**Split disinfection robot for hospitals**

**Who needs it and why**
- An integrator fits it to one hospital's wards, doors and charger. Staff there disinfect rooms between patients by hand.
- It is a self-driving carrier with a separate spraying cabinet. The cabinet must stand by itself while the carrier works elsewhere, and be fetched again without help.
- 60 a year.

**Spraying**
- 15 litres of water-based disinfectant on board.
- At least 1.5 litres of fine mist an hour, from outlets above 1 m.
- 2.5 hours of spraying on one charge, from a 24 V supply.

**Size and mass**
- At most 500 mm wide, 850 mm long and 1,500 mm high, for the site's narrow washrooms and low cupboards.
- At most 120 kg, filled.

**Moving**
- 0.7 m/s in corridors, ramps of 1:12, and a stop within 0.25 m on the level.
- One person can push it aside when it is stopped or dead.
- The carrier will also take other cabinets of up to 60 kg, full.

**Fits to**
- The site's charger: two contacts on the left side, seen from the front, one above the other, 26 mm apart, their middle 140 mm above the floor, 10 A.
- The integrator's navigation, which parks within 8 mm.

**Safety**
- A sideways push of 80 N at the cabinet's top must not overturn the robot while it carries the cabinet.
- Emergency stops in reach from front and rear, 0.6 to 1.7 m high (ISO 13850).
- No finger traps where parts move.
- Wiped down daily.

**The maker**
- A small robot builder with a sheet-metal and plastics shop. It has no injection press, and two fitters assemble each robot with hand tools.

# The design

**What ramps and pushes demand**

I size the drive at the full 120 kg. A 1:12 ramp asks 120 × 9.81 × 0.083 = 98 N, and rolling resistance adds about 23 N. The lift must raise a 60 kg cabinet and its platform, about 640 N. A push of 80 N at the cabinet's top, 1,066 mm high at the cover and 1,326 mm at the head, tests both the stance and the hold on the cabinet.

**A cabinet that stands while its carrier leaves**

The cabinet gets legs, and the carrier drives under it. Legs beside the carrier would let it leave straight ahead. Inside 500 mm, though, two 25 mm tubes and two 25 mm gaps leave a carrier only 400 mm wide, and stance is what resists the push. I put the leg frames in front and behind. That spends length, which I have, and allows a carrier 430 mm wide with 45 mm to spare to each leg tube. A leg castor that swings inward takes 20 mm of that. With 25 mm to spare it would leave 6 mm, less than the 8 mm by which the carrier may park wrong.

The price is that the carrier must leave sideways. Each frame has its tall legs on one side only, so the sensor post can leave past the low side of the front frame. The cabinet's flanks are arched.

**Driving sideways**

Four mecanum wheels would do it, but their many small rollers hold dirt and are slow to wipe. I choose two steered hub wheels and four swivel castors. A 140 mm wheel turned across must clear the skirt, so the steering axes stand 264 mm apart.

- **Drive.** The ramp needs 121 N ÷ 2 × 0.07 m = 4.2 N m a wheel; the bought hub motor gives 6 N m rated and 15 N m peak. At 980 degrees a second it runs 1.2 m/s.
- **Grip.** Four springs press 218 N on the wheels, and the modules' own weight brings each tyre to about 170 N. The ramp then needs a friction of 121 ÷ 340 = 0.36. Stiffer springs would grip better but unload the bare carrier's castors under braking.
- **Steering.** Turning a loaded tyre on the spot takes about 2 N m. A worm gear motor of 1.8 N m drives 18 teeth into 54, for 5 N m at 60 degrees a second. The worm holds the angle.
- **Structure.** A side force of 0.8 × 170 = 136 N at the floor loads the lower 6805 kingpin bearing with about 1.4 kN, against some 2.6 kN static. The 5 mm steel fork sees about 140 MPa at its cable hole, against 235. The hole's edge sees about 1.6 times that, so its fatigue has to be worked out or the fork thickened.
- **Suspension.** Each module slides on two hardened rods in ball bushes, 10 mm up and 15 mm down. A ramp's crest takes 238 mm ÷ 24 = 9.9 mm.

For a dead robot, a lever on the right side turns two cams past their top. They lift both braked wheels 6 mm, and the castors roll freely.

**Picking up and holding on**

Four corner jacks would need to be kept in step. One Tr20x4 screw at the centre, with four guide rods, does not. At 640 N it takes about 1 N m, and the motor gives 2.2 N m. The lead angle of 4 degrees lies under the friction angle, so the screw holds without a brake; a 51102 bearing takes the thrust.

The 46 mm stroke sets the cabinet down after 26 mm and then draws the locating pins 9 mm clear of its feet. The pins' cones gather 11 mm of parking error.

Weight alone does not hold an empty cabinet: 80 N × 0.73 m = 58 N m, against 295 N × 0.165 m = 49 N m. The lift therefore raises a keeper on the cabinet to 0.5 mm under two heads fixed to the chassis. The platform runs 3 mm inside a lined opening, too narrow for a finger.

**From tank to mist**

Two and a half hours from 840 Wh allows 336 W for everything, and a compressor for air-blast nozzles would take most of it. Four 25 W ultrasonic discs make the mist, and a 12 W blower carries it up a riser to five nozzles, two under the head and three on it.

The tank lies low, from 452 to 622 mm, which helps the stance. A pump of 0.6 l/min feeds the chamber above it. An overflow pipe sets 47 mm of liquid over the chamber floor and returns the rest. A 2.5 mm weep hole loses about 0.16 l/min and drains the chamber to its last few millimetres once the pump stops.

Wetted parts are HDPE, PP, PVC, EPDM and epoxy-sealed nylon, with stainless disc holders and polyurethane hoses.

**Making sixty a year without an injection press**

- **Plates and brackets:** laser-cut steel or aluminium, bent where needed. Holes are tapped in jigs.
- **Cabinet frame and legs:** steel tube and sheet, welded and powder coated. The legs are bent to a 132 mm radius; at 112 mm they would touch the rear covers.
- **Covers curved one way:** 3 mm ABS, laser cut and bent hot.
- **Covers curved two ways:** vacuum-formed ABS, with draft and generous radii, then routed.
- **Post shells, neck and manifold:** sintered PA12, since their ducts and bosses would need complex tools.
- **Pins, housings, bushes and nozzles:** turned.
- **Tank:** rotationally moulded. The rubber bumpers are the only pressed parts.

Motors, castors, bearings, battery, sensors, pump, blower and discs are bought.

**Power and stops across a joint that parts**

A 24 V, 35 Ah pack lies at the front. Six spring contacts on the platform pass power, CAN and the stop chain to the cabinet. One chain runs through both stop buttons. A seat switch bridges the cabinet's part only when no cabinet is aboard, and the contacts make 4 mm before it opens, so docking does not trip the chain. Opening the chain drops the spring brakes.

Wheel leads rise through the hollow kingpins, so steering only twists them. The head's lamp lead has its own dry conduit in the neck.

**Building and opening it**

Wheel modules and lift are built on the bench. The modules go on the base plate, then come the top plate with the lift, battery, deck, post, platform and the two cover halves, which draw off sideways. The cabinet is built up from its welded frame: tank, chamber, front, roof with head, side panels.

The fuses sit behind a rear hatch. With the left cover and a gate off, the battery slides out forward while the carrier stands on its wheels. A hand reaches into the tank through a 98 mm filler.

**Against the brief**

The changes called for above and below are not yet in the model that follows, and all of them hold up its release.

- Width: met, 451 mm over lever and bumper, and up to 500 mm once the leg frames are widened. Length: met, 800 mm with leg castors swung out. Height: met, 1,326 mm.
- Mass: 75 kg dry and 90 kg filled by estimate, or up to 105 kg if the full cabinet is weighted from 45 to 60 kg, which leaves 15 kg for ballast in the carrier; to be weighed.
- Tank: met, about 15.7 litres inside.
- Mist rate: about 2 litres an hour expected; to be tested.
- Outlets: met, the lowest at about 1.18 m.
- Spraying time: about 3 hours at 230 W from 80% of the pack; to be tested. 24 V: met.
- Speed: met, 1.2 m/s. Ramp: met for torque; to be tested for grip when damp, and at the crest, where the suspension has only 0.1 mm to spare and needs more upward travel.
- Stop: the brakes give 12 N m ÷ 0.07 m = 171 N, so 0.17 m from 0.7 m/s at 120 kg if friction reaches 0.5, with 0.11 s left for them to bite; to be tested.
- Pushing it aside: met on level floors, at about 23 N with the lever turned.
- Cabinets of 60 kg: met, the lift is rated 1,000 N against about 640 N.
- Parking error: met. The pins gather 11 mm, and a leg castor that has swung inward leaves 368 - 32 - 310 = 26 mm beside the carrier, against 8 mm. The post, though, passes a leg tube by only 82 - 12.5 - 60 = 9.5 mm, so that tube must move outward to leave room for skew. Charger: met, contacts on the left at 127 and 153 mm, with 10 A leads.
- Push at the top: met. The robot leans 3 to 4 degrees on to its anti-tip rollers, 203 mm out. There 736 N × 0.18 m, less 12 N m from the near wheel's springs, holds about 110 N at 1,066 mm and 90 N at the head's top.
- Emergency stops: met with the cabinet aboard, their middles 609 mm high at the front and 865 mm at the rear. The bare carrier has only the front one, in a bay open to the rear. From behind it lies 310 + 274 = 584 mm in, over a low deck: within a stooping adult's reach, to be tried with the shortest staff.
- Finger traps: missed. The platform's edge and the steering gears are closed off, but the rising platform meets the cabinet's feet within reach of a hand under the arched flanks, and from front and rear. The lift must stand still while the scanners called for below see anyone within arm's reach.
- Daily wiping: to be tested, since some disinfectants crack ABS and acrylic.
- Making: met without an injection press, by the processes above. Assembly by two fitters with hand tools is to be tried on the first robot.

What stays open:

- The filled robot may slip at sills and while its castors swing round. Stiffer springs, with ballast in the carrier, have to be worked out.
- The bare carrier keeps little load on its rear castors under full braking, so the ballast belongs there.
- The anti-tip rollers hang 4 mm over the floor. They touch at a ramp's crest, and need a flat floor where the carrier moves sideways. Their place must be reworked for the crest, and the buyer asked how flat the floors are.
- Going forward, the leg frame leads the bumpers, so only sensors guard that side, and no soft edge on a rail could yield over the 0.17 m of braking. Safety-rated scanners must replace the two lidars and stop the robot short of anyone on any side; their room in the carrier's corners has to be worked out, and the force of a bump tested.
- The stop chain is single. A second must run through its own contacts in every stop button, and a seat switch of its own, to a safety relay, over two more platform contacts.
- A parked, empty cabinet has no castor brakes and tips at about 40 N sideways. It needs castors that stay locked, and wider leg frames, weighted low down until it bears the 80 N too. Both must be worked out within 500 mm and 60 kg, and docking tested.
- Wiping the discs means taking off side panels, roof and chamber lid. The buyer must say how often; the chamber may need a hatch.

design.py (build123d, millimetres) builds the pieces and their assembly, and ends with product, the parts list, where each made piece names the folder of its shop programs. Its other words: bodies: what moves as one, the first standing still; joins: how the copies of a body hold; joints: a tree, each at 0 in the pose drawn; stops: copies that meet at the end of a range; couples: gears, screws, belts and cables; followers: pushed along until they touch; rolls: how it runs on the floor; springs: their two ends; cables: drawn only; order: each copy with the way it comes from, and how far; show: about six seconds of the product at work; along: threaded on before the wire is fixed; carries: the load of its use; yearly: how many are made in a year; spec: the ratings, loads, sizes and flows of such a product; drives: what moves each axis; tools: tool points with their payload; unit: two parts of one bought reducer or screw; harnesses: wires and cables with their ends, holds and runs, cut to length. Part 1 of 7:

FILE: design.py
"""Split hospital disinfection robot: a carrier with two steered hub wheels and a lift, under a misting cabinet that has legs of its own."""

import math
from functools import cache

from build123d import *


SIDES = (-1, 1)
QUARTERS = [(-1, -1), (1, -1), (1, 1), (-1, 1)]  # front left, front right, rear right, rear left
UP, DOWN, FRONT, BACK, LEFT, RIGHT = (0, 0, 1), (0, 0, -1), (0, -1, 0), (0, 1, 0), (-1, 0, 0), (1, 0, 0)
PITCH = {3: 0.5, 4: 0.7, 5: 0.8, 6: 1.0, 8: 1.25, 10: 1.5}
CLEAR = {3: 3.4, 4: 4.5, 5: 5.5, 6: 6.6, 8: 9.0}
PILOT, SMALL_PILOT, PILOT_DEPTH = 3.3, 2.3, 16  # for 4.2 and 2.9 mm screws in plastic
SUNK_HEAD = 2.24  # ISO 10642, in diameters
FINE, HOSE = 1.5, (12, 8)  # pitch of the fittings' threads; hose outside and bore
GROMMET_D, MOUNT_H, CABLE_WAY = 12, 4.5, (44, 30, 10)
RIVET_NUT_D, RIVET_NUT_HEAD, RIVET_NUT_L = 6, 6.9, 10.5  # M4, reduced head
FOAM, GASKET = 3, 2  # closed-cell foam, free and squeezed
HALF_W = 215
WALL = 3
SEAM, BOND, SCREEN_TAPE = 0.4, 0.1, 0.19  # between covers; glue line at a formed shell; under the screen's rim

# Carrier, outside
BASE_L, BASE_R = 620, 80
CORNER_X, CORNER_Y = HALF_W - BASE_R, BASE_L / 2 - BASE_R
SKIRT_Z, BAND_Z, LEDGE_Z, SLOT_Z, DECK_PLATE_Z, DECK_Z, DECK_TOP = 35, 175, 212, 221, 268, 271, 327
LOBE_Y, LOBE_Z, LOBE_R = 182, 17, 70
SKIRT_SCREW_Y, SKIRT_SCREW_Z = 200, (112, 167)
DOCK_WINDOW, DOCK_WINDOW_Z, SIDE_WINDOW = (66, 22), 153, (20, 8)
LAMP_H, LAMP_Z, LAMP_FROM, LAMP_TO = 25, 193.5, 12, 78  # corner lamp; degrees round the corner to the centres of its ends
LENS_H, LAMP_WINDOW = LAMP_H - 0.1, (108, LAMP_H, 11)  # the window as seen along the corner's diagonal
BUMPER_R, BUMPER_H, BUMPER_OUT, BUMPER_TURN, BUMPER_Z = 60, 66, 32, 26, 61
BUMPER_RIM = 1.5
BUMP_PAD, BUMP_LEAD_D = (50, 40, 2), 6  # a switch pad under each bumper
COVER_SEAM_X, TONGUE = 115, (30, 26)  # skirt, band and ledge are two halves that draw off sideways
CHARGE_Y, CHARGE_Z, CHARGE_PITCH, CHARGE_BAR, CHARGE_PAD = 87, 140, 26, (34, 10, 12), (78, 56)
CHARGE_SCREW, CHARGE_SUNK, CHARGE_PAD_T, CHARGE_FRAME_T = (23.5, 8), 1.5, 2, 6
CHARGE_DEEP = WALL + CHARGE_FRAME_T
LIGHT_INSET, LIGHT_END_X, LIGHT_END_Y = 18, CORNER_X - 1, CORNER_Y - 1
LIGHT_TOP, SCAN_Z = 257, 259.5  # the lidars look along all four sides through the slot over the light bands
LIDAR_AT, LIDAR_D, LIDAR_H, LIDAR_BASE = 38, 38, 38, 24  # the first from the corner's axis
LIDAR_Z = SCAN_Z - (LIDAR_BASE + LIDAR_H) / 2
LEDGE_EDGE = [(-3, -5, 0), (5.4, SLOT_Z - LEDGE_Z, 8)]  # inset, height, radius
LEDGE_WALL, LEDGE_OPENING = 2.8, (384, 574, 57)
DECK_EDGE = [(-0.6, -6, 0), (2.3, 23, 22), (54, DECK_TOP - DECK_Z, 24)]
PLATFORM, PLATFORM_Y, PLATFORM_TOP, PLATFORM_T, PLATFORM_SKIRT_Z = (384, 448, 45), -12, 340, 8, (307, 338)
DECK_OPENING = (PLATFORM[0] + 6, PLATFORM[1] + 6, PLATFORM[2] + 3)
DECK_LINER, LINER_LAP = (DECK_OPENING[0] + 2 * WALL, DECK_OPENING[1] + 2 * WALL, DECK_OPENING[2] + WALL), 4  # it laps the skirt of the lowered platform
SONAR_TURNS, SONAR_RISE, SONAR_R, SONAR_Z, SONAR_D = (28, 51), 28, 76.2, 292, 16
POST, POST_FACE, POST_SPLIT, POST_BLEND = (120, 44, 16), -301, -274, 18
POST_GAP, POST_HEM, POST_HEM_Z = 0.6, 1.6, 299
POST_SEAM = 0.7  # both shells seat on the spine, and never on each other
POST_BACK = POST_FACE + POST[1]
BAR, BAR_FACE, EYE_Z, EYE_X, EYE_D, VISOR = (246, 80), -312, 609, 83.5, 56, (232, 66, 2)
BAR_VENT, BAR_VENT_Y, BAR_VENT_TURNS, VISOR_PORT_D = (18, 2.5), -287, (27, 35, 43), 6  # slots low on the left end
CAMERA, CAMERA_Z, RANGER, RANGER_Z, RANGER_LENS_X = (76, 44), 537, (68, 14), 495, 12
PAIR_X, PAIR_D, PAIR_Z, BUTTON_D, BUTTON_Z = 15, 13, 458, 16, 403
DOCK_EYE, DOCK_EYE_Z, DOCK_EYE_FACE = 32, 351, -312

# Cabinet, outside
FACE_Y, SIDE_Y, REAR_Y, TOP_Z, EDGE_R = -223, -192, 328, 1066, 70
PANEL_X, COVER_X = 189, 148  # half widths of the front panel and of the top cover
CHIN_Z, CHIN_R, CHIN_SEAM, SILL_Z, HEEL_Z, TAIL_Z = 356, 66, 485, 408, 360, 392
CHIN_END = FACE_Y + CHIN_R
FLARE_Z, FLARE_R, BROW_Z, BROW_R = 850, 85, 928, 60
SCREEN, SCREEN_TILT, SCREEN_DOWN = (224, 142, 2), 33, 79  # the last: its centre, down the slope
SCREEN_CASE, SCREEN_CASE_R, SCREEN_BODY = (214, 130, 8), 3, (170, 90, 20)  # round a 9 inch LCD module of 211 x 126.5 x 6, and round the computer behind it
MASK_ROWS = [(-186, 219.7, 70), (SIDE_Y, HALF_W, 70), (-208, 202.6, 69), (-224, 190, 65), (-242, 175.5, 56), (-258, 160, 44), (-272, 141, 28), (-284, 120, 16)]  # y, half width, corner radius
DISPLAY = (197, 114)
READER, READER_Z = (82, 54, 10), 794
RECESS_Y, RECESS_Z, RECESS_DEEP = (-130, 145), 446, 13
SIDE_SCREW_Y, SIDE_SCREW_Z = (-110, 43, 196), 965
DIMPLE_D, DIMPLE_DEEP, DIMPLE_PITCH, DIMPLES, DIMPLES_AT = 6, 0.8, (16, 14), (24, 12), (33, 611)
PAD_Z, PAD_Y, PAD_T, PAD_TURN, HEEL_OUT, HEEL_FLARE, HEEL_REAR = (367, 408), 182, 2, 55, 4, 40, REAR_Y - 0.5
DOOR, DOOR_Z = (220, 230, 12), 715
FILTER, FILTER_AT, FILTER_BOLTS, FILTER_BORE = (124, 124, 10), (-70, 932), 105, 110  # air inlet at the rear, with the holes of a 120 mm fan
STYLUS_X, STYLUS_D, STYLUS_L = 125, 8, 126
STYLUS_CORD = [(0, 73, 7, 0, 1), (26, 70, 2, 0.3, -1), (46, -35, -10, 0, -1), (22, -76, 2, -1, 0), (0, -56, 7, 0, 1)]  # points and ways, from the holder's mouth
LEG_D, LEG_WALL, LEG_X, BRACE_X, LEG_Y, LEG_Z, LEG_R, LEG_FOOT = 25, 2, 163, 82, 368, 400, 132, 92
LEG_NUT, LEG_STEM = 5, 20  # each castor's height is set on its stem, and locked
RAIL_Z, RAIL_R, RUNG_D, RUNG_TURN = 195, 50, 22, 38
NECK_D, NECK_Y, BOWL_Z, RING_Z, RING_H, RING_D, RING_T, CAP_Z = 110, 134, 1190, 1244, 18, 342, 5, 1309
HEAD_WALL = 2.7
STRIP_T, RING_STRIP_H, STRIP_CARRIER_D, CARRIER_PEGS, PEG_D = 1.5, 8, 300, 102, 5  # the LED strips face outward, clear of the acrylic that they light
BOWL_EDGE = [(-3, -5, 0), (40, 34, 90), (100, RING_Z - BOWL_Z, 60)]
CAP_EDGE = [(-4, -5, 0), (35, 28, 80), (82, CAP_Z - RING_Z - RING_H, 60)]
DUCT_W, DUCT_ROOT, DUCT_RISE, DUCT_REACH = 46, (52, 1119), 43, 146
LOW_NOZZLE, LOW_NOZZLE_DIP = (131, 1196), 32
HIGH_NOZZLE, HIGH_NOZZLE_TILT, NOZZLE_D, TOP_NOZZLE_Z = (138, 1297), 38, 40, 1326
MOUND_X, MOUND_D, MOUND_LIP = 106, 124, 3
HIGH_SOCKET, TOP_SOCKET, HIGH_NOZZLE_SEAT = 32.1, 42.1, 26  # the manifold's bores, and how deep a high nozzle's shoulder lies
LEAD_IN_L, LEAD_IN_TURN, LEAD_IN_R = 3, 18, 0.3  # for the nozzles' O-rings, ISO 3601-2

# Chassis
BASE_PLATE, TOP_PLATE = (420, 610, 90), (370, 560, 50)
BASE_PLATE_Z, BASE_T, TOP_PLATE_Z, PLATE_T, SHEET = 100, 6, 235, 5, 2
BAY_Z, LOFT_Z = BASE_PLATE_Z + BASE_T, TOP_PLATE_Z + PLATE_T  # floors of the lower and the upper bay
PILLAR_D, PILLAR_L, PILLAR_ROWS = 16, TOP_PLATE_Z - BAY_Z, [(50, 81), (85, 262)]
CASTOR_AT, CASTOR_PLATE, CASTOR_HOLES = (149, 238), (77, 67, 6), (30.75, 25.75)
CASTOR = dict(wheel=75, tread=25, height=BASE_PLATE_Z, trail=20, race=50, head=11.5, sheet=2.5, axle=8)
LEG_CASTOR = dict(wheel=38, tread=18, height=66, trail=13, race=32, head=22, sheet=2, axle=5)
OUTRIGGER_AT, OUTRIGGER_W, OUTRIGGER_T, OUTRIGGER_FOOT, OUTRIGGER_HOLE, REAR_SENSOR_Y = (197, 138), 64, 4, 25, 20, 292
ROLLER_D, ROLLER_W, ROLLER_GAP = 50, 12, 4  # behind the skirt's lobes; they meet the floor at a lean of 3 to 4 degrees
FLOOR_SENSOR, FLOOR_SENSOR_Z, FLOOR_SENSOR_DIP, FLOOR_SENSOR_SCREW = (12, 22), (20, 43), 25, (7, 38)
SKIRT_POST, SKIRT_POST_X, SKIRT_POST_BOLT = (20, 30), HALF_W - WALL - 10, 15
BATTERY, BATTERY_Y, TRAY_Z, TRAY_BOLTS, STRAP_W = (130, 180, 165), -188, 42, (81, 42), 25
BATTERY_Z, TRAY_L, TRAY_FLANGE_L, TRAY_END_TOP = TRAY_Z + GASKET, BATTERY[1] + 2 * (GASKET + SHEET), 110, BAY_Z + 4
GATE_W, GATE_H, GATE_FOOT, GATE_BOLT_X = 200, 36, 22, (78, 92)  # the pack slides out forward, with the carrier on its wheels
DRIVER, DRIVER_AT, DRIVER_HOLES = (120, 80, 30), (20, 150), (55, 25)
COMPUTER, COMPUTER_AT, COMPUTER_HOLES, COMPUTER_HOLES_Y = (120, 100, 36), (12, 233), (30, 18), 14  # it hangs under the top plate
HATCH_W, HATCH_SCREW_X = 260, 72  # at the rear, behind the fuses and the plugs of both cover halves
CHARGE_PLUG, CHARGE_BOSS, CHARGE_THREAD, ROCKER_HOLE, BREAKER_AT = (56, 46, 8), (38, 42, 6), 6, (22.2, 30.2), (-110, 140)
STOP_X, STOP_Y, STOP_BAY_Y = 106, -274, -291  # in an open bay of the eye bar; the head stands 5 beyond the right end
RECEIVER = (30, 16, 9)
POST_WAY, POST_WAY_Y, SPINE_Y, SPINE_T, SPINE_BEND, SPINE_W, SPINE_TOP = (96, 34, 9), -273, -266, 6, 10, 84, 582
SPINE_FOOT, SPINE_TOE, SPINE_WAY, SPINE_WINDOW = 116, -206, (52, 48, 8), (44, 130)
POST_SCREWS = [(s * 34, z) for z in (428, 569) for s in SIDES]
SPINE_BOLTS = [(s * 42, -228) for s in SIDES]
DECK_FOOT_X, DECK_FOOT_W, DECK_FOOT_WEB, DECK_FOOT_BOLT = 108, 30, 231, 210  # the last two from the platform's middle
DECK_RIB_X, DECK_RIB, RIB_T = 66, (32, 68), 10  # a rib runs between these insets from the deck's edge

# Boards
BOARD_T, SPACER = 1.6, 8
POWER_BOARD, POWER_AT, POWER_PROPS = (150, 94), (0, 239), [(-14, -28), (17, 30)]
MOTION_BOARD, MOTION_AT, BOARD_PROP_Y = (170, 100), (-36, -152), 30
MIST_BOARD, MIST_AT = (130, 90), (-85, -100)
EYE_BOARD, EYE_BOARD_Y, EYE_BOARD_HOLES = (222, 56), -297, [(sx * 45, sy * 18) for sx, sy in QUARTERS]

# Wheel modules, about their steering axis
TRACK, WHEEL_D, TYRE_W = 264, 140, 46
DROOP, BUMP = 15, 10
FORK_X, FORK_T, FORK_W, FORK_TOP, FORK_EYE_Z = 30, 5, 56, 168, 149
MODULE, GEAR_TEETH, PINION_TEETH, GEAR_T, KINGPIN_BOLTS, PILOT_D = 1.5, 54, 18, 10, 38, 22
TOOTH_W, GEAR_HUB, STEER_TURN = 6, 50, 93
DOWEL_D, DOWEL_SEAT, DOWEL_R, DOWEL_SLOT_L = 5, 4.98, 28, 6  # end stops, on which the steering finds its zero
PINION_Y = MODULE * (GEAR_TEETH + PINION_TEETH) / 2
BRIDGE_T, BRIDGE_TOP, BRIDGE_FOOT, BRIDGE_X, BRIDGE_LEG, BRIDGE_END = 4, 190, 159, (-50, 36), 88, 138
HOUSING_Z, HOUSING_H, HOUSING_D, HOUSING_BOLTS = BRIDGE_TOP - 5, 27, 44, 55
KINGPIN_FLANGE, HOUSING_FLANGE, MOTOR_SHAFT, MOTOR_BOSS, PINION_HUB = 6, 5, 8, 13, 20
STEER_BEARING, BEARING_PRESS = (25, 37, 7), 0.012  # 6805
STEER_SEAT, JOURNAL = (STEER_BEARING[1] - BEARING_PRESS) / 2, STEER_BEARING[0] - 0.01  # N7 and g6
STEER_HOLES = [(x, s * 15) for x in (-35, 13) for s in SIDES]
ROD_Y, ROD_D, ROD_GROOVE_D, FOOT_SKIM = 118, 16, 15.2, 0.5  # grooves for DIN 471 16 x 1
BALL_BUSH_D, BALL_BUSH_L, BALL_FLANGE, BALL_BOLTS, BALL_SUNK = 28, 70, (37, 48, 6), 38, (7.5, 4.1)  # LMK16LUU
FOOT_FACE = BRIDGE_FOOT - BRIDGE_T + FOOT_SKIM
BALL_BUSH_Z = FOOT_FACE - BALL_FLANGE[2]
SPRING_SEAT_D, SPRING_SEAT_T, STOP_RING_T, SEAT_BORE = 35, 1.5, 1.5, ROD_D + 0.3
SEAT_Z = (BALL_BUSH_Z - DROOP - STOP_RING_T, BALL_BUSH_Z + BALL_BUSH_L + BUMP + STOP_RING_T)  # between these two seats each rod holds its spring captive
SPRING_WIRE, SPRING_D, SPRING_COILS, SPRING_FREE = 2, 33.5, 7, 145  # 0.75 N/mm; all four push 218 N, and 173 at full droop; the bare carrier keeps its castors down under full braking
SPRING_L = SEAT_Z[1] - BRIDGE_FOOT

# Wheel release: a lever on the right side turns two cams past their top, which lift the braked wheels off the floor
RELEASE_Y, RELEASE_D, RELEASE_FLATS, RELEASE_TURN, WHEEL_RAISE = 100, 12, 8, 100, 6
CAM_X, CAM_T, CAM_R = 86, 5, 17
RELEASE_Z = BAY_Z + CAM_R
RELEASE_BLOCK, RELEASE_BLOCK_BOLT = (15, 40, 29), 13
RELEASE_BLOCK_X = CAM_X + CAM_T + 0.5 + RELEASE_BLOCK[0] / 2
LEVER_X, LEVER_T, LEVER_L = HALF_W + 3, 5, 150

# Lift
STROKE, LEAD, PLATFORM_Z = 46, 4, PLATFORM_TOP - PLATFORM_T
HANG = LEG_FOOT - LEG_CASTOR["height"]  # of the carried cabinet's castors over the floor
LIFT_Z, LIFT_D, LIFT_BOLTS, LIFT_MOTOR_BOLTS, RADIAL_Z, THRUST_Z, NUT_TOP, NUT_BOLTS = 160, 62, 74, 52, 198, 207, 290, 41
SCREW_D, SCREW_END_D, LEAD_NUT, NUT_FLANGE, SUPPORT_RING_T = 20, 10, (30, 25), (52, 10), 1.5  # ISO 2904 Tr20x4: the journal is turned under its 15.5 root
COUPLING, COUPLING_Z, COUPLING_SCREW_Z, LIFT_PILOT = (25, 30), LIFT_Z + 4, (5, 25), 30
BUSH_D, BUSH_L, BUSH_LIP, BUSH_FLANGE, BUSH_BOLTS = 22, 36, 4, 47, 37
LIFT_BEARING = (15, 24, 5)  # 6802
LIFT_SEAT = (LIFT_BEARING[1] - BEARING_PRESS) / 2
GUIDE_AT, GUIDE_HOLE, FOOT_AT = (160, 165), 7, (165, 115)
PIN_D, PIN_TIP, PIN_H, PIN_LAND, PIN_SEAT = 26, 5, 11, 3.5, 10  # the cones gather 11 mm of docking error
HOLD_X, HOLD_Y, HOLD_Z, HOLD_D, HOLD_HEAD, HOLD_GAP, DOCK_ROOM = 95, -22, 356, 20, (64, 5), 0.5, 12  # the lift raises the cabinet's keeper under two fixed heads
LIMIT_Y, LIMIT_Z, LIMIT_T, LIMIT_EARLY, LIMIT_GAP, FLAG_D, STOP_WASHER_T = 32, (14, 32), 3, 2, 0.5, 25, 1.5  # inductive; 2 before each end they see a guide rod's head, or its stop washer
CONTACT_AT, CONTACT, CONTACT_H, CONTACT_BOLT, CONTACT_POLES = (0, 78), (92, 24, 3), 7, 40, 6
SEAT_SWITCH_AT, PIN_BOX = (36, 53), (66, 14, 4)
PIN_STROKE, PLUNGER_STROKE, OVERTRAVEL = 6, 3, 1  # the pins make 6 before the cabinet is seated, and the seat switch opens 2 before
IMU_AT, TAIL_FOOT = (-85, 150), (0, 163)  # the fifth foot lies behind the full cabinet's centre of mass

# Cabinet frame
FLOOR_Z, FLOOR_T, FLOOR_X, FLOOR_Y, FLOOR_SILL = 450, 2.5, 197, (-185, 290), 394
WEB_Y, WEB_T, WEB_Z, LEG_ROOT, COPE = 185, 6, 376, 190, 7
LEG_BOLTS = [(-172, 432), (-70, 432), (-134, 386), (-111, 386)]
TUBE, TUBE_WALL, TUBE_R, UPRIGHT_X, UPRIGHT_Y = 20, 1.5, 3, 182, (-170, 200)
FRAME_TOP, SIDE_RAIL_Y, LOW_RAIL_Z, SHELF_Z, SHELF_T = SIDE_SCREW_Z + TUBE / 2, (-180, 220), 520, 740, 3
ROOF_Y, ROOF_SCREW_Y, ROOF_T, ROOF_WINDOW, ROOF_WINDOW_AT = (-150, 215), (-90, 176), 3, (110, 190, 12), (65, -36)
RIB_Z, HOOK_Y, CHIN_STRIP_T = (565, 820), (-80, 120), 6
REAR_RIB_Z, REAR_RIB_W, REAR_RIB_R = 840, 16, 20  # between the door and the stop button
UPRIGHT_HOLES = [(0, z) for z in (*RIB_Z, REAR_RIB_Z)]  # all in each upright, so that it fits front and rear
FRONT_SCREWS = [(x, CHIN_SEAM - 6) for x in (-176, -60, 60, 176)]
TAIL_SCREWS = [(s * 110, FLOOR_Z + TUBE / 2) for s in SIDES]
HINGE_AT, LOCK_X, CABINET_STOP_AT = (-DOOR[0] / 2 - 1, REAR_Y + 4), 86, (90, 865)
HANGER_X, HANGER_Y = 55, (-32, 18)
KEEPER_T, KEEPER_W, KEEPER_WEB = 3, 60, 36

# Fittings in the left recess
ROCKER_AT, ELBOW_AT, VALVE_AT, SOCKET_AT = (122, 420), (70, 413), (-62, 413), (-98, 427)

# Liquid and mist
TRAY_WALL, TRAY_H, TRAY_HOLE = 2, 24, 32
SPOUT_AT, SPOUT_L, SPOUT_HOLE = (0, 276), 70, HOSE[0] + 0.1  # spills leave behind the platform, over the deck's rear slope
BOSS_D, BOSS_H, LIP_T, LIP_STRETCH = 25, 16, 2, 1.5
PROBE_THREAD, PROBE_BOSS_D, DISC_THREAD, CHAMBER_WALL, WEEP_D = 24, 40, 30, 5, 2.5
DISC_SEAL, DISC_GROOVE = (31, 2), (36.6, 1.5)  # face seal under each holder's shoulder, squeezed by a quarter
TANK, TANK_Y, TANK_R, TANK_WALL = (280, 380, 170), 100, 25, 5
TANK_Z = FLOOR_Z + TRAY_WALL
TANK_TOP = TANK_Z + TANK[2]
STRAP_Y, STRAP_BOLT_X = (-50, 124), 172
FILLER_AT, DRAIN_AT = (52, 203), (-76, 70)
OVERFLOW_AT, OVERFLOW_D, OVERFLOW_Z, TANK_PROBE_AT = (66, 70), 40, (600, 800), (-28, 244)
CHAMBER_Y, CHAMBER_D, CHAMBER_H, FLANGE_D, FLANGE_SEAT, FLANGE_BOLTS, SLAB = 90, 200, 142, 234, 198, 218, 10
CHAMBER_Z = SHELF_Z + SHELF_T + SLAB
LID_Z = CHAMBER_Z + CHAMBER_H  # the lid lands on the wall, which sets the gasket's squeeze
DISC_CIRCLE, CHAMBER_PROBE_AT, BLOWER_AT, BLOWER_BOLT = 70, (-66, 66), (0, 40), 24
BLOWER_EYE, BLOWER_W, AIR_D, AIR_WALL, SPIGOT_L, FUNNEL_L = (20, 62), 33, 60, 1.5, 20, 30
PUMP_HEAD, PUMP_MOTOR, PUMP_BOLT_X, BARB_L, SUCTION_HOLE = (26, 36), (28, 45), 17, 14, 16
FEED_AT, PUMP_Z, SUCTION_Z = (-70, 112), 708, TANK_Z + TANK_WALL + 5  # the pump hangs dry behind the door, and feeds the chamber from below
PUMP_AT = (FEED_AT[0], UPRIGHT_Y[1] + TUBE / 2 + WALL + PUMP_HEAD[1] / 2)
RISER_D, RISER_Z, CONDUIT_Y, NECK_BOLTS = 63, (LID_Z + SLAB + 35, TOP_Z + 16), 43, 88
RISER_SOCKET, RISER_GROOVE, RISER_SEALS = 64, (68, 4), (RISER_Z[0] + 10, RISER_Z[1] - 8)  # for DIN 8077 pipe, 63 to 63.6; the riser floats on an O-ring at each end
ATOMIZER, ATOMIZER_AT, ATOMIZER_HOLES = (140, 80, 42), (82, -108), (64, 25)


# ---------------------------------------------------------------- features that many pieces share


def at_x(x):
    """Sketch plane with y across and z up; it extrudes to the right."""
    return Plane.YZ.offset(x)


def at_y(y):
    """Sketch plane with x across and z up; it extrudes to the front."""
    return Plane.XZ.offset(-y)


def at_z(z):
    return Plane.XY.offset(z)


def sin(degrees):
    return math.sin(math.radians(degrees))


def cos(degrees):
    return math.cos(math.radians(degrees))


def tan(degrees):
    return math.tan(math.radians(degrees))


def corners(x, y, about=(0, 0)):
    return [(about[0] + sx * x, about[1] + sy * y) for sx, sy in QUARTERS]


def bolt_circle(d, count, first=45, about=(0, 0)):
    return [(about[0] + d / 2 * cos(first + 360 * k / count), about[1] + d / 2 * sin(first + 360 * k / count)) for k in range(count)]


def facing(point, way, across=None):
    """The place of a piece whose own z points that way."""
    return Location(Plane(point, across, way) if across else Plane(point, z_dir=way))


def rounded(points):
    """A polygon through (u, v) or (u, v, corner radius)."""
    area = sum(a[0] * b[1] - b[0] * a[1] for a, b in zip(points, [*points[1:], points[0]]))
    with BuildSketch() as shape:
        Polygon(*[p[:2] for p in (points if area > 0 else points[::-1])], align=None)
        for u, v, *radius in points:
            if any(radius):
                fillet(shape.vertices().sort_by_distance((u, v, 0))[0], radius[0])
    return shape.sketch


def beside(path, by):
    """The line that runs beside a path of (u, v, radius), on its left."""
    ways = [(Vector(*b[:2]) - Vector(*a[:2])).normalized() for a, b in zip(path, path[1:])]
    line = []
    for (u, v, radius), before, after in zip(path, [ways[0], *ways], [*ways, ways[-1]]):
        mitre = (before + after) * (by / (1 + before.dot(after)))
        line.append((u - mitre.Y, v + mitre.X, radius and radius - by * math.copysign(1, before.cross(after).Z)))
    return line


def folds(points, thickness, radius):
    """The middle line of a sheet that is bent at each inner point, with that inside radius."""
    return [(u, v, radius + thickness / 2 if 0 < k < len(points) - 1 else 0) for k, (u, v) in enumerate(points)]


def strip(line, thickness):
    """The section of a bent sheet."""
    return rounded(beside(line, thickness / 2) + beside(line, -thickness / 2)[::-1])


def pad(plane, shape, height, at=((0, 0),), mode=Mode.ADD):
    """Extrudes a sketch from a plane, at each of these points."""
    for u, v in at:
        extrude(plane * Pos(u, v) * shape, amount=height, dir=plane.z_dir, mode=mode)


def pocket(plane, shape, depth, at=((0, 0),)):
    """Cuts a sketch into the face that lies on a plane."""
    pad(plane, shape, -depth, at, Mode.SUBTRACT)


def disc(d, bore=0):
    with BuildSketch() as shape:
        Circle(d / 2)
        if bore:
            Circle(bore / 2, mode=Mode.SUBTRACT)
    return shape.sketch


def oblong(width, height, radius=0):
    with BuildSketch() as shape:
        RectangleRounded(width, height, radius) if radius else Rectangle(width, height)
    return shape.sketch


def oval(width, height):
    with BuildSketch() as shape:
        SlotOverall(max(width, height), min(width, height), rotation=0 if width > height else 90)
    return shape.sketch


def ellipse(width, height):
    with BuildSketch() as shape:
        Ellipse(width / 2, height / 2)
    return shape.sketch


def hexagon(flats):
    with BuildSketch() as shape:
        RegularPolygon(flats / 2, 6, major_radius=False)
    return shape.sketch


def flatted(d, low, high):
    """A round section that is cut flat below v = low and above v = high."""
    with BuildSketch() as shape:
        Circle(d / 2)
        with Locations((0, (low + high) / 2)):
            Rectangle(2 * d, high - low, mode=Mode.INTERSECT)
    return shape.sketch


def span(u0, u1, v0, v1, radius=0):
    return Pos((u0 + u1) / 2, (v0 + v1) / 2) * oblong(abs(u1 - u0), abs(v1 - v0), radius)


def drill(plane, d, depth, at=((0, 0),)):
    pocket(plane, disc(d), depth, at)


def tap(plane, size, depth, at=((0, 0),)):
    """Blind threads, with the core hole that runs on beyond them."""
    drill(plane, size, depth, at)
    drill(plane, size - PITCH[size], depth + 3 * PITCH[size], at)


def countersink(plane, size, depth, at):
    with Locations(*[plane * Pos(u, v) for u, v in at]):
        CounterSinkHole(CLEAR[size] / 2, SUNK_HEAD * size / 2, depth, 90)


def groove(d, low, high):
    pocket(at_z(high), disc(d + 6, d), high - low)


def spin(profile, mode=Mode.ADD):
    """Revolves a half section of (r, z) about z."""
    revolve(Plane.XZ * rounded(profile), Axis.Z, mode=mode)


def crown(edge, radius, wall=0):
    """Half section of a crowned cover: from its axis out to the edge rows, or the room a wall inside them."""
    line = beside([(radius - inset, z, r) for inset, z, r in edge] + [(0, edge[-1][1], 0)], wall)
    return [(0, line[0][1], 0), *line]


def cushion(edge, wall=0):
    """A crowned body on the carrier's plan."""
    section = rounded(crown(edge, BASE_R, wall))
    box = section.bounding_box()
    with BuildPart() as body:
        revolve(Pos(CORNER_X, CORNER_Y) * (Plane.XZ * section), Axis((CORNER_X, CORNER_Y, 0), UP), 90)
        pad(at_y(CORNER_Y), section, CORNER_Y, [(CORNER_X, 0)])
        pad(at_x(0), section, CORNER_X, [(CORNER_Y, 0)])
        pad(at_z(box.min.Y), span(0, CORNER_X, 0, CORNER_Y), box.size.Y)
        mirror(about=Plane.XZ)
        mirror(about=Plane.YZ)
    return body.part


def wrap(width, length, radius, y=0):
    """Middle line of a wall that runs all round a plan, with its seam at the rear."""
    a, b = (width - WALL) / 2, (length - WALL) / 2
    return folds([(-SEAM / 2, y + b), (-a, y + b), (-a, y - b), (a, y - b), (a, y + b), (SEAM / 2, y + b)], WALL, radius - WALL)


def half_wrap(side, front, rear):
    """Middle line of a wall round one side of the carrier, from this x at the front to that at the rear."""
    a, b = side * (HALF_W - WALL / 2), (BASE_L - WALL) / 2
    return folds([(front + side * SEAM / 2, -b), (a, -b), (a, b), (rear + side * SEAM / 2, b)][::side], WALL, BASE_R - WALL)


# ---------------------------------------------------------------- carrier covers

SKIRT_LINES = {side: half_wrap(side, COVER_SEAM_X, side * HATCH_W / 2) for side in SIDES}
BAND_LINES = {side: half_wrap(side, COVER_SEAM_X, -COVER_SEAM_X) for side in SIDES}
PLATFORM_LINE = wrap(*PLATFORM, PLATFORM_Y)
LINER_LINE = wrap(*DECK_LINER, PLATFORM_Y)
LENS_LINE = folds([(BASE_R - WALL / 2, -10), (BASE_R - WALL / 2, BASE_R - WALL / 2), (-10, BASE_R - WALL / 2)], WALL, BASE_R - WALL)


def light_line(inset, thickness):
    x, y = HALF_W - inset - thickness / 2, BASE_L / 2 - inset - thickness / 2
    return folds([(-x, LIGHT_END_Y), (-x, -y), (LIGHT_END_X, -y)], thickness, BASE_R - inset - thickness)


def round_corner(sx, sy, turn, radius, z, rise=0):
    """The plane that looks out of a corner of the carrier, so many degrees on from its side."""
    out = Vector(sx * cos(turn), sy * sin(turn), 0)
    return Plane(Vector(sx * CORNER_X, sy * CORNER_Y, z) + out * radius, Vector(UP).cross(out), out * cos(rise) + Vector(0, 0, sin(rise)))


SONARS = [round_corner(sx, -1, turn, SONAR_R, SONAR_Z, SONAR_RISE) for sx in SIDES for turn in SONAR_TURNS]
BUMP_PLANES = [round_corner(sx, sy, BUMPER_TURN, BASE_R, BUMPER_Z) for sx, sy in QUARTERS]


def skirt_half(side):
    with BuildPart() as skirt:
        pad(at_z(SKIRT_Z), oblong(2 * HALF_W + 2, BASE_L + 2), BAND_Z - SKIRT_Z)
        pad(at_x(-HALF_W - 1), flatted(2 * LOBE_R, -2 * LOBE_R, 0), 2 * HALF_W + 2, [(s * LOBE_Y, LOBE_Z + LOBE_R) for s in SIDES])
        pad(at_y(-CORNER_Y), oblong(14, 18, 4), BASE_R + 1, [(0, SKIRT_Z)])
        pad(at_y(-CORNER_Y), oblong(16, 8, 3), BASE_R + 1, [(s * 26, SKIRT_Z) for s in SIDES])
        pad(Plane.XY, strip(SKIRT_LINES[side], WALL), BAND_Z, mode=Mode.INTERSECT)
        drill(at_x(HALF_W), CLEAR[4], 2 * HALF_W, [(s * SKIRT_SCREW_Y, z) for s in SIDES for z in SKIRT_SCREW_Z])
        for plane in BUMP_PLANES:
            drill(plane, BUMP_LEAD_D, WALL + 1)
    return skirt.part


def make_skirt():
    with BuildPart() as skirt:  # the left side and the front
        add(skirt_half(-1))
        pocket(at_y(-BASE_L / 2), oval(*DOCK_WINDOW), WALL, [(0, DOCK_WINDOW_Z)])
        pocket(at_x(WALL - HALF_W), oblong(*CHARGE_PLUG), WALL, [(CHARGE_Y, CHARGE_Z)])
    return skirt.part


def make_right_skirt():
    with BuildPart() as skirt:
        add(skirt_half(1))
        drill(at_x(HALF_W), RELEASE_D + 2, WALL, [(RELEASE_Y, RELEASE_Z)])
    return skirt.part


def make_seam_tongue():
    with BuildPart() as tongue:  # bonded to the long arm of one half, it slides behind the other half
        pad(Plane.XY, oblong(*TONGUE, 4), WALL)
    return tongue.part


HATCH_SCREWS = [(s * HATCH_SCREW_X, z) for s in SIDES for z in SKIRT_SCREW_Z]


def make_hatch():
    with BuildPart() as hatch:
        pad(Plane.XY, span((SEAM - HATCH_W) / 2, (HATCH_W - SEAM) / 2, SKIRT_Z, BAND_Z - SEAM, 1), WALL)
        drill(at_z(WALL), CLEAR[4], WALL, HATCH_SCREWS)
        pocket(at_z(WALL), oblong(*ROCKER_HOLE), WALL, [BREAKER_AT])
    return hatch.part


LAMPS = [facing((sx * CORNER_X, sy * CORNER_Y, LAMP_Z), (0, 0, sx * sy), (sx, 0, 0)) for sx, sy in QUARTERS]
LAMP_PLANES = [round_corner(sx, sy, 45, BASE_R, LAMP_Z) for sx, sy in QUARTERS]


def band_half(side):
    with BuildPart() as band:
        pad(at_z(BAND_Z), strip(BAND_LINES[side], WALL), LEDGE_Z - BAND_Z)
        for plane in LAMP_PLANES:
            pocket(plane.offset(1), oblong(*LAMP_WINDOW), 30)
    return band.part


def make_band():
    with BuildPart() as band:  # the left side and the front
        add(band_half(-1))
        pocket(at_x(WALL - HALF_W), oval(*SIDE_WINDOW), WALL, [(0, LAMP_Z)])
    return band.part


def make_right_band():
    return band_half(1)


def make_corner_lens():
    with BuildPart() as lens:
        revolve(Rot(0, 0, LAMP_FROM) * (Plane.XZ * span(BASE_R - 8, BASE_R + 2, -LENS_H / 2, LENS_H / 2)), Axis.Z, LAMP_TO - LAMP_FROM)
        for turn, half in ((LAMP_FROM, (0, LENS_H)), (LAMP_TO, (-LENS_H, 0))):
            pad(Plane((0, 0, 0), UP, (cos(turn), sin(turn), 0)).offset(BASE_R - 8), flatted(LENS_H, *half), 10)
        pad(at_z(-LAMP_H), strip(LENS_LINE, WALL), 2 * LAMP_H, mode=Mode.INTERSECT)
    return lens.part


def make_dock_window():
    with BuildPart() as window:
        pad(Plane.XY, oval(DOCK_WINDOW[0] - 0.1, DOCK_WINDOW[1] - 0.1), WALL)
    return window.part


def make_side_window():
    with BuildPart() as window:
        pad(Plane.XY, oval(SIDE_WINDOW[0] - 0.1, SIDE_WINDOW[1] - 0.1), WALL)
    return window.part


def bumper_seat():
    """The skirt's corner, as the bumper sees it: x points out through the bumper's middle."""
    return Rot(0, 0, -BUMPER_TURN) * Pos(-CORNER_X, -CORNER_Y) * oblong(2 * HALF_W, BASE_L, BASE_R)


def make_bumper_switch():
    wide, high, thick = BUMP_PAD
    with BuildPart() as switch:
        extrude(disc(2 * (BASE_R + thick), 2 * BASE_R) & span(0, 2 * BASE_R, -wide / 2, wide / 2), amount=high / 2, both=True)
    return switch.part


def make_bumper():
    with BuildPart() as bumper:
        with BuildSketch(Plane.XZ):
            with Locations((BUMPER_OUT, 0)):
                Ellipse(BUMPER_R, BUMPER_H)
                Rectangle(2 * BUMPER_R, 3 * BUMPER_H, align=(Align.MAX, Align.CENTER), mode=Mode.INTERSECT)
        revolve(axis=Axis((BUMPER_OUT, 0, 0), UP))
        pocket(at_z(BUMPER_H + 1), bumper_seat(), 2 * BUMPER_H + 2, [(BUMPER_RIM, 0)])
        extrude(bumper.faces().filter_by(GeomType.REVOLUTION, reverse=True), BUMPER_RIM, dir=LEFT)
        add(make_bumper_switch(), mode=Mode.SUBTRACT)
    return bumper.part


def make_ledge():
    with BuildPart() as ledge:
        add(cushion(LEDGE_EDGE))
        split(bisect_by=at_z(BOND))
        add(cushion(LEDGE_EDGE, LEDGE_WALL), mode=Mode.SUBTRACT)
        pocket(at_z(20), oblong(*LEDGE_OPENING), 20)
        for s in SIDES:
            pocket(at_z(20), span(-s * COVER_SEAM_X - SEAM / 2, BASE_L, 0, s * BASE_L), 20)
    return ledge.part


def make_light_band():
    with BuildPart() as band:
        pad(Plane.XY, strip(light_line(LIGHT_INSET, WALL), WALL), LIGHT_TOP - SLOT_Z)
    return band.part


def make_deck_cover():
    with BuildPart() as cover:
        with Locations((0, 0, DECK_Z)):
            add(cushion(DECK_EDGE))
            add(cushion(DECK_EDGE, WALL), mode=Mode.SUBTRACT)
        split(bisect_by=at_z(DECK_Z + BOND))
        pocket(at_z(DECK_TOP), oblong(*DECK_OPENING), DECK_TOP - DECK_Z, [(0, PLATFORM_Y)])
        pocket(at_z(DECK_TOP), oblong(*POST_WAY), DECK_TOP - DECK_Z, [(0, POST_WAY_Y)])  # under the post
        for plane in SONARS:
            drill(plane.offset(3), SONAR_D, 12)
    return cover.part


def make_deck_liner():
    low = PLATFORM_SKIRT_Z[1] - STROKE - LINER_LAP
    with BuildPart() as well:
        pad(at_z(low), oblong(*DECK_LINER), DECK_TOP - low, [(0, PLATFORM_Y)])
        add(Pos(0, 0, DECK_Z) * cushion(DECK_EDGE, WALL), mode=Mode.INTERSECT)
    with BuildPart() as liner:  # walls the opening, so that no finger gets between the cover's rim and the rising platform
        thicken([face for face in well.faces() if abs(face.normal_at().Z) < 0.01], -WALL)
        pocket(at_z(DECK_TOP), span(-SEAM / 2, SEAM / 2, 0, BASE_L / 2), DECK_TOP - low)
    return liner.part


def make_platform_skirt():
    with BuildPart() as skirt:
        pad(at_z(PLATFORM_SKIRT_Z[0]), strip(PLATFORM_LINE, WALL), PLATFORM_SKIRT_Z[1] - PLATFORM_SKIRT_Z[0])
    return skirt.part


def eye_bar():
    with BuildPart() as bar:
        pad(at_y(POST_BACK), oval(*BAR), POST_BACK - BAR_FACE, [(0, EYE_Z)])
        fillet(bar.edges().group_by(Axis.Y)[0], 5)
        fillet(bar.edges().group_by(Axis.Y)[-1], 22)
    return bar.part


def stop_bay(more, mode):
    """The rear right corner of the eye bar, where the stop button stands."""
    pad(at_z(EYE_Z - BAR[1]), span(STOP_X - more, HALF_W, STOP_BAY_Y - more, 0), 2 * BAR[1], mode=mode)


@cache
def post_shell():
    """Column and eye bar as one hollow body, blended into the deck."""
    width, depth, radius = POST
    middle = [(0, POST_FACE + depth / 2)]
    with BuildPart() as room:
        pad(at_y(POST_BACK - WALL), oval(BAR[0] - 2 * WALL, BAR[1] - 2 * WALL), POST_BACK - WALL - BAR_FACE - 5, [(0, EYE_Z)])
        fillet(room.edges().group_by(Axis.Y)[-1], 22 - WALL)
    with BuildPart() as post:
        add(Pos(0, 0, DECK_Z) * cushion(DECK_EDGE, -POST_GAP - POST_HEM))
        pad(at_z(DECK_Z + 5), oblong(*POST), EYE_Z - DECK_Z - 5, middle)
        fillet([e for e in post.edges(Select.NEW) if e.center().Z < DECK_TOP + WALL], POST_BLEND)
        add(Pos(0, 0, DECK_Z) * cushion(DECK_EDGE, -POST_GAP), mode=Mode.SUBTRACT)
        pad(at_z(POST_HEM_Z), oblong(width + 20, depth + 20, radius + 10), EYE_Z, middle, Mode.INTERSECT)  # the blend ends in a hem, not in a feather edge
        add(eye_bar())
        pad(at_y(POST_FACE), oblong(DOCK_EYE + 4, DOCK_EYE + 4, 4), POST_FACE - DOCK_EYE_FACE, [(0, DOCK_EYE_Z)])
        pocket(at_z(EYE_Z), oblong(width - 2 * WALL, depth - 2 * WALL, radius - WALL), EYE_Z - DECK_Z, middle)
        add(room.part, mode=Mode.SUBTRACT)
    return post.part


def make_post_front():
    face = at_y(POST_FACE)
    with BuildPart() as shell:
        add(post_shell())
        split(bisect_by=at_y(POST_SPLIT))
        stop_bay(WALL + POST_SEAM, Mode.SUBTRACT)
        for turn in BAR_VENT_TURNS:
            pocket(Plane(((BAR[1] - BAR[0]) / 2, BAR_VENT_Y, EYE_Z), BACK, (-cos(turn), 0, -sin(turn))).offset(BAR[1] / 2), oval(*BAR_VENT), WALL + 1)
        drill(at_y(BAR_FACE), VISOR_PORT_D, 6, [(0, EYE_Z)])
        pocket(at_y(BAR_FACE), oval(VISOR[0] + SEAM, VISOR[1] + SEAM), VISOR[2], [(0, EYE_Z)])
        drill(at_y(BAR_FACE), EYE_D - 6, 6, [(s * EYE_X, EYE_Z) for s in SIDES])
        pocket(face, oval(CAMERA[0] + SEAM, CAMERA[1] + SEAM), WALL, [(0, CAMERA_Z)])
        pocket(face, oval(RANGER[0] + SEAM, RANGER[1] + SEAM), WALL, [(0, RANGER_Z)])
        drill(face, PAIR_D + SEAM, WALL, [(s * PAIR_X, PAIR_Z) for s in SIDES])
        drill(face, BUTTON_D + 0.2, WALL, [(0, BUTTON_Z)])
        pocket(at_y(DOCK_EYE_FACE), oblong(DOCK_EYE - 5.6, DOCK_EYE - 5.6, 2), 16, [(0, DOCK_EYE_Z)])
        pad(at_y(SPINE_Y), disc(10), SPINE_Y - POST_FACE - 1, POST_SCREWS)  # bosses
        drill(at_y(SPINE_Y - PILOT_DEPTH), PILOT, PILOT_DEPTH, POST_SCREWS)
        pad(at_y(EYE_BOARD_Y), disc(8), EYE_BOARD_Y - BAR_FACE - 4, [(u, EYE_Z + v) for u, v in EYE_BOARD_HOLES])
        drill(at_y(EYE_BOARD_Y - 10), SMALL_PILOT, 10, [(u, EYE_Z + v) for u, v in EYE_BOARD_HOLES])
    return shell.part


def make_post_back():
    with BuildPart() as bay:  # its walls
        add(eye_bar())
        stop_bay(WALL, Mode.INTERSECT)
        stop_bay(0, Mode.SUBTRACT)
    with BuildPart() as shell:
        add(post_shell())
        split(bisect_by=at_y(POST_SPLIT + POST_SEAM), keep=Keep.BOTTOM)
        drill(at_y(POST_BACK - WALL), CLEAR[4], WALL, POST_SCREWS)
        stop_bay(WALL, Mode.SUBTRACT)
        add(bay.part)
        drill(at_x(STOP_X), 16.4, WALL, [(STOP_Y, EYE_Z)])
    return shell.part


def make_visor():
    with BuildPart() as visor:
        pad(Plane.XY, oval(*VISOR[:2]), VISOR[2])
        drill(at_z(VISOR[2]), EYE_D + SEAM, VISOR[2], [(s * EYE_X, 0) for s in SIDES])
        drill(at_z(VISOR[2]), VISOR_PORT_D, VISOR[2])
    return visor.part


def make_eye_lens():
    with BuildPart() as lens:
        pad(Plane.XY, disc(EYE_D), WALL)
    return lens.part


# ---------------------------------------------------------------- cabinet covers

SCREEN_PLANE = Plane((0, SIDE_Y - SCREEN_DOWN * sin(SCREEN_TILT), TOP_Z - SCREEN_DOWN * cos(SCREEN_TILT)), RIGHT, (0, -cos(SCREEN_TILT), sin(SCREEN_TILT))).offset(SCREEN_TAPE)
FRONT_LINE = folds([(FACE_Y + WALL / 2, CHIN_SEAM), (FACE_Y + WALL / 2, FLARE_Z + FLARE_R + WALL / 2), (FACE_Y - FLARE_R - 10, FLARE_Z + FLARE_R + WALL / 2)], WALL, FLARE_R)
CHIN_LINE = folds([(FACE_Y + WALL / 2, CHIN_SEAM - SEAM), (FACE_Y + WALL / 2, CHIN_Z + WALL / 2), (CHIN_END + 8, CHIN_Z + WALL / 2)], WALL, CHIN_R - WALL)
COVER_LINE = folds([(SIDE_Y + SEAM, TOP_Z - WALL / 2), (REAR_Y - WALL / 2, TOP_Z - WALL / 2), (REAR_Y - WALL / 2, TAIL_Z)], WALL, EDGE_R - WALL)


@cache
def mask_body(wall=0):
    """The grey front, lofted forward; its top is the screen's slope. With a wall: the room inside it."""
    rows = [(y, half, TOP_Z - (SIDE_Y - y) / tan(SCREEN_TILT), radius) for y, half, radius in MASK_ROWS]
    sections = []
    for k, (y, half, top, radius) in enumerate(rows):
        a, b = rows[max(k - 1, 0)], rows[min(k + 1, len(rows) - 1)]
        side, roof, bend = ((b[i] - a[i]) / (b[0] - a[0]) for i in (1, 2, 3))
        across, down, slant = (wall * math.hypot(1, slope) for slope in (side, roof, (side + roof - 2 * bend) * cos(45) + bend))
        radius -= ((across + down) * cos(45) - slant) / (2 * cos(45) - 1)
        half, top, low = half - across, top - down, CHIN_SEAM - 20 + (SIDE_Y - y) / 10
        sections.append(at_y(y) * rounded([(-half, low), (half, low), (half, top, radius), (-half, top, radius)]))
    with BuildPart() as body:
        loft(sections)
    return body.part


def panel_outline(more=0, higher=0):
    half, top = PANEL_X + more, BROW_Z + higher
    return rounded([(-half, CHIN_SEAM - 30), (half, CHIN_SEAM - 30), (half, top, BROW_R + more), (-half, top, BROW_R + more)])

def mask_openings():
    """For the front panel, as seen from the front; for the screen, square to its slope."""
    return panel_outline(0.6, WALL), oblong(SCREEN_CASE[0] + 1, SCREEN_CASE[1] + 1, SCREEN_CASE_R + 0.5)


def make_mask():
    for_panel, for_screen = mask_openings()
    with BuildPart() as mask:
        add(mask_body())
        split(bisect_by=at_y(SIDE_Y))
        split(bisect_by=at_z(CHIN_SEAM))
        pocket(at_y(-300), for_panel, 120)
        pocket(SCREEN_PLANE, for_screen, 2 * WALL)
        add(mask_body(WALL), mode=Mode.SUBTRACT)
    return mask.part


def make_front_panel():
    with BuildPart() as blank:
        pad(at_x(-HALF_W), strip(FRONT_LINE, WALL), 2 * HALF_W)
        pad(at_y(SIDE_Y), panel_outline(), 100, mode=Mode.INTERSECT)
    flare = blank.faces().filter_by(GeomType.CYLINDER).sort_by_distance((0, FACE_Y - FLARE_R, FLARE_Z))[0]
    with BuildPart() as panel:
        thicken(flare, -WALL)
        pad(at_y(FACE_Y + WALL), span(-PANEL_X, PANEL_X, CHIN_SEAM, FLARE_Z), WALL)
    return panel.part


def make_reader_pad():
    with BuildPart() as reader:
        pad(Plane.XY, oblong(*READER), 1.5)
    return reader.part


def make_chin():
    with BuildPart() as chin:
        pad(at_x(-PANEL_X), strip(CHIN_LINE, WALL), 2 * PANEL_X)
        drill(at_y(FACE_Y), CLEAR[3], WALL, FRONT_SCREWS)
        for x in (-LEG_X, -BRACE_X):  # slots for the legs, open below
            slot = Plane((x, CHIN_END, CHIN_Z + CHIN_R), RIGHT, (0, -cos(20), -sin(20)))
            loft([slot.offset(r) * ellipse(LEG_D + 4, (LEG_D + 4) * r / (CHIN_R + 1.5)) for r in (CHIN_R - 8, CHIN_R + 1)], mode=Mode.SUBTRACT)
            pad(slot.offset(-20), span(-LEG_D / 2 - 2, LEG_D / 2 + 2, -CHIN_R - 10, 0), CHIN_R + 21, mode=Mode.SUBTRACT)
    return chin.part


def side_outline(gap=0):
    """What is trimmed off a side panel's lower edge: the front corner, the arch and the way for the rear legs."""
    y0, y1 = RECESS_Y
    return rounded([(SIDE_Y - 20, HEEL_Z - 30), (SIDE_Y - 20, SILL_Z + 50), (SIDE_Y + SEAM - gap, SILL_Z + 50), (SIDE_Y + SEAM - gap, SILL_Z - gap, 34 + gap), (y0, SILL_Z - gap), (y0, RECESS_Z, 9), (y1, RECESS_Z, 9), (y1, HEEL_Z - 10),
                    (REAR_Y - 14, HEEL_Z - 10), (REAR_Y - 14, TAIL_Z, 9), (REAR_Y + 20, TAIL_Z), (REAR_Y + 20, HEEL_Z - 30)])


def make_right_chin_corner():
    def section(x, inset):
        y, z = FACE_Y + inset, CHIN_Z + inset / 2
        return at_x(x) * rounded([(y, CHIN_SEAM + 10), (y, z, CHIN_R - inset / 2), (CHIN_END + 30, z), (CHIN_END + 30, CHIN_SEAM + 10)])

    fall = SIDE_Y - FACE_Y - 3
    with BuildPart() as corner:
        loft([section(PANEL_X, 0), section(HALF_W, fall)], ruled=True)
        loft([section(PANEL_X, 7), section(HALF_W - WALL, fall + 4)], ruled=True, mode=Mode.SUBTRACT)
        pad(at_x(PANEL_X), span(FACE_Y, CHIN_END, CHIN_Z, CHIN_SEAM - SEAM), HALF_W - PANEL_X, mode=Mode.INTERSECT)
        pocket(at_x(HALF_W), span(SIDE_Y - SEAM, 0, SILL_Z - 2 * SEAM, CHIN_SEAM + 50, 34 + 2 * SEAM), 6)
    return corner.part


def make_left_chin_corner():
    with BuildPart() as corner:
        add(make_right_chin_corner().mirror(Plane.YZ))
    return corner.part


def heel_plan(x, wall):
    """The rear corner where it swells out to x."""
    rear = HEEL_REAR - wall
    return rounded([(x - 7, PAD_Y - 26), (x, PAD_Y - 4), (x, rear, EDGE_R - wall), (COVER_X - 15, rear), (COVER_X - 15, PAD_Y - 26)])


@cache
def side_body(wall=0):
    """The cabinet's right flank, run on past the panel's edges. With a wall: the room inside it."""
    y0, y1 = RECESS_Y
    with BuildPart() as body:
        pad(at_x(COVER_X - 20), span(SIDE_Y - 10, REAR_Y - wall, HEEL_Z - 10, TOP_Z - wall), HALF_W - wall - COVER_X + 20)
        fillet(body.edges().sort_by_distance((HALF_W, REAR_Y, TOP_Z))[:3], EDGE_R - wall)
        floor, more = HALF_W - RECESS_DEEP - wall, wall * tan(22.5)
        loft([at_x(floor + up) * span(y0 - more - up, y1 + more + up, HEEL_Z - 80, RECESS_Z + more + up, 9 + more + up) for up in (-2, RECESS_DEEP + 2)], ruled=True, mode=Mode.SUBTRACT)
        fillet([e for e in body.edges(Select.NEW) if e.center().X > HALF_W - wall - 0.01], 8 - wall)
        loft([at_z(z) * heel_plan(HALF_W - wall + out, wall) for z, out in ((HEEL_Z - 10, HEEL_OUT), (PAD_Z[1] + 2, HEEL_OUT), (PAD_Z[1] + HEEL_FLARE, -1))], ruled=True)
    return body.part


@cache
def make_right_panel():
    with BuildPart() as panel:
        add(side_body())
        pad(at_x(COVER_X), span(SIDE_Y + SEAM, REAR_Y + 1, HEEL_Z, TOP_Z + 1), EDGE_R + HEEL_OUT, mode=Mode.INTERSECT)
        add(side_body(WALL), mode=Mode.SUBTRACT)
        pocket(at_x(HALF_W + HEEL_OUT), side_outline(), EDGE_R + HEEL_OUT)
        drill(at_x(HALF_W), CLEAR[4], WALL, [(y, SIDE_SCREW_Z) for y in SIDE_SCREW_Y])
        with BuildSketch(at_x(HALF_W)):
            with Locations(DIMPLES_AT), GridLocations(*DIMPLE_PITCH, *DIMPLES):
                Circle(DIMPLE_D / 2)
        extrude(amount=-DIMPLE_DEEP, mode=Mode.SUBTRACT)
    return panel.part


def make_left_panel():
    with BuildPart() as panel:
        add(make_right_panel().mirror(Plane.YZ))
    return panel.part


PAD_LINE = folds([(EDGE_R + PAD_T / 2, PAD_Y - REAR_Y + EDGE_R), (EDGE_R + PAD_T / 2, EDGE_R + PAD_T / 2), (-10, EDGE_R + PAD_T / 2)], PAD_T, EDGE_R)


def make_heel_pad():
    with BuildPart() as heel:
        extrude(strip(PAD_LINE, PAD_T), amount=(PAD_Z[1] - PAD_Z[0]) / 2, both=True)
        split(bisect_by=Plane((0, 0, 0), z_dir=(sin(PAD_TURN), -cos(PAD_TURN), 0)))
    return heel.part


def make_top_cover():
    rear = at_y(REAR_Y - WALL)
    with BuildPart() as cover:
        pad(at_x(SEAM - COVER_X), strip(COVER_LINE, WALL), 2 * (COVER_X - SEAM))
        neck_holes(TOP_Z, WALL)
        pocket(rear, oblong(DOOR[0] + 3, DOOR[1] + 3, DOOR[2] + 1.5), WALL, [(0, DOOR_Z)])  # filling door
        drill(rear, FILTER_BORE, WALL, [FILTER_AT])
        drill(rear, CLEAR[4], WALL, TAIL_SCREWS + hinge_holes(-1) + filter_screws(FILTER_AT))
        drill(rear, 16.2, WALL, [CABINET_STOP_AT])
    return cover.part


def make_door():
    with BuildPart() as door:
        pad(Plane.XY, oblong(*DOOR), WALL)
        drill(at_z(WALL), CLEAR[4], WALL, [(x, z - DOOR_Z) for x, z in hinge_holes(1)])
        pocket(at_z(WALL), flatted(16.3, -7.1, 7.1), WALL, [(LOCK_X, 0)])
    return door.part
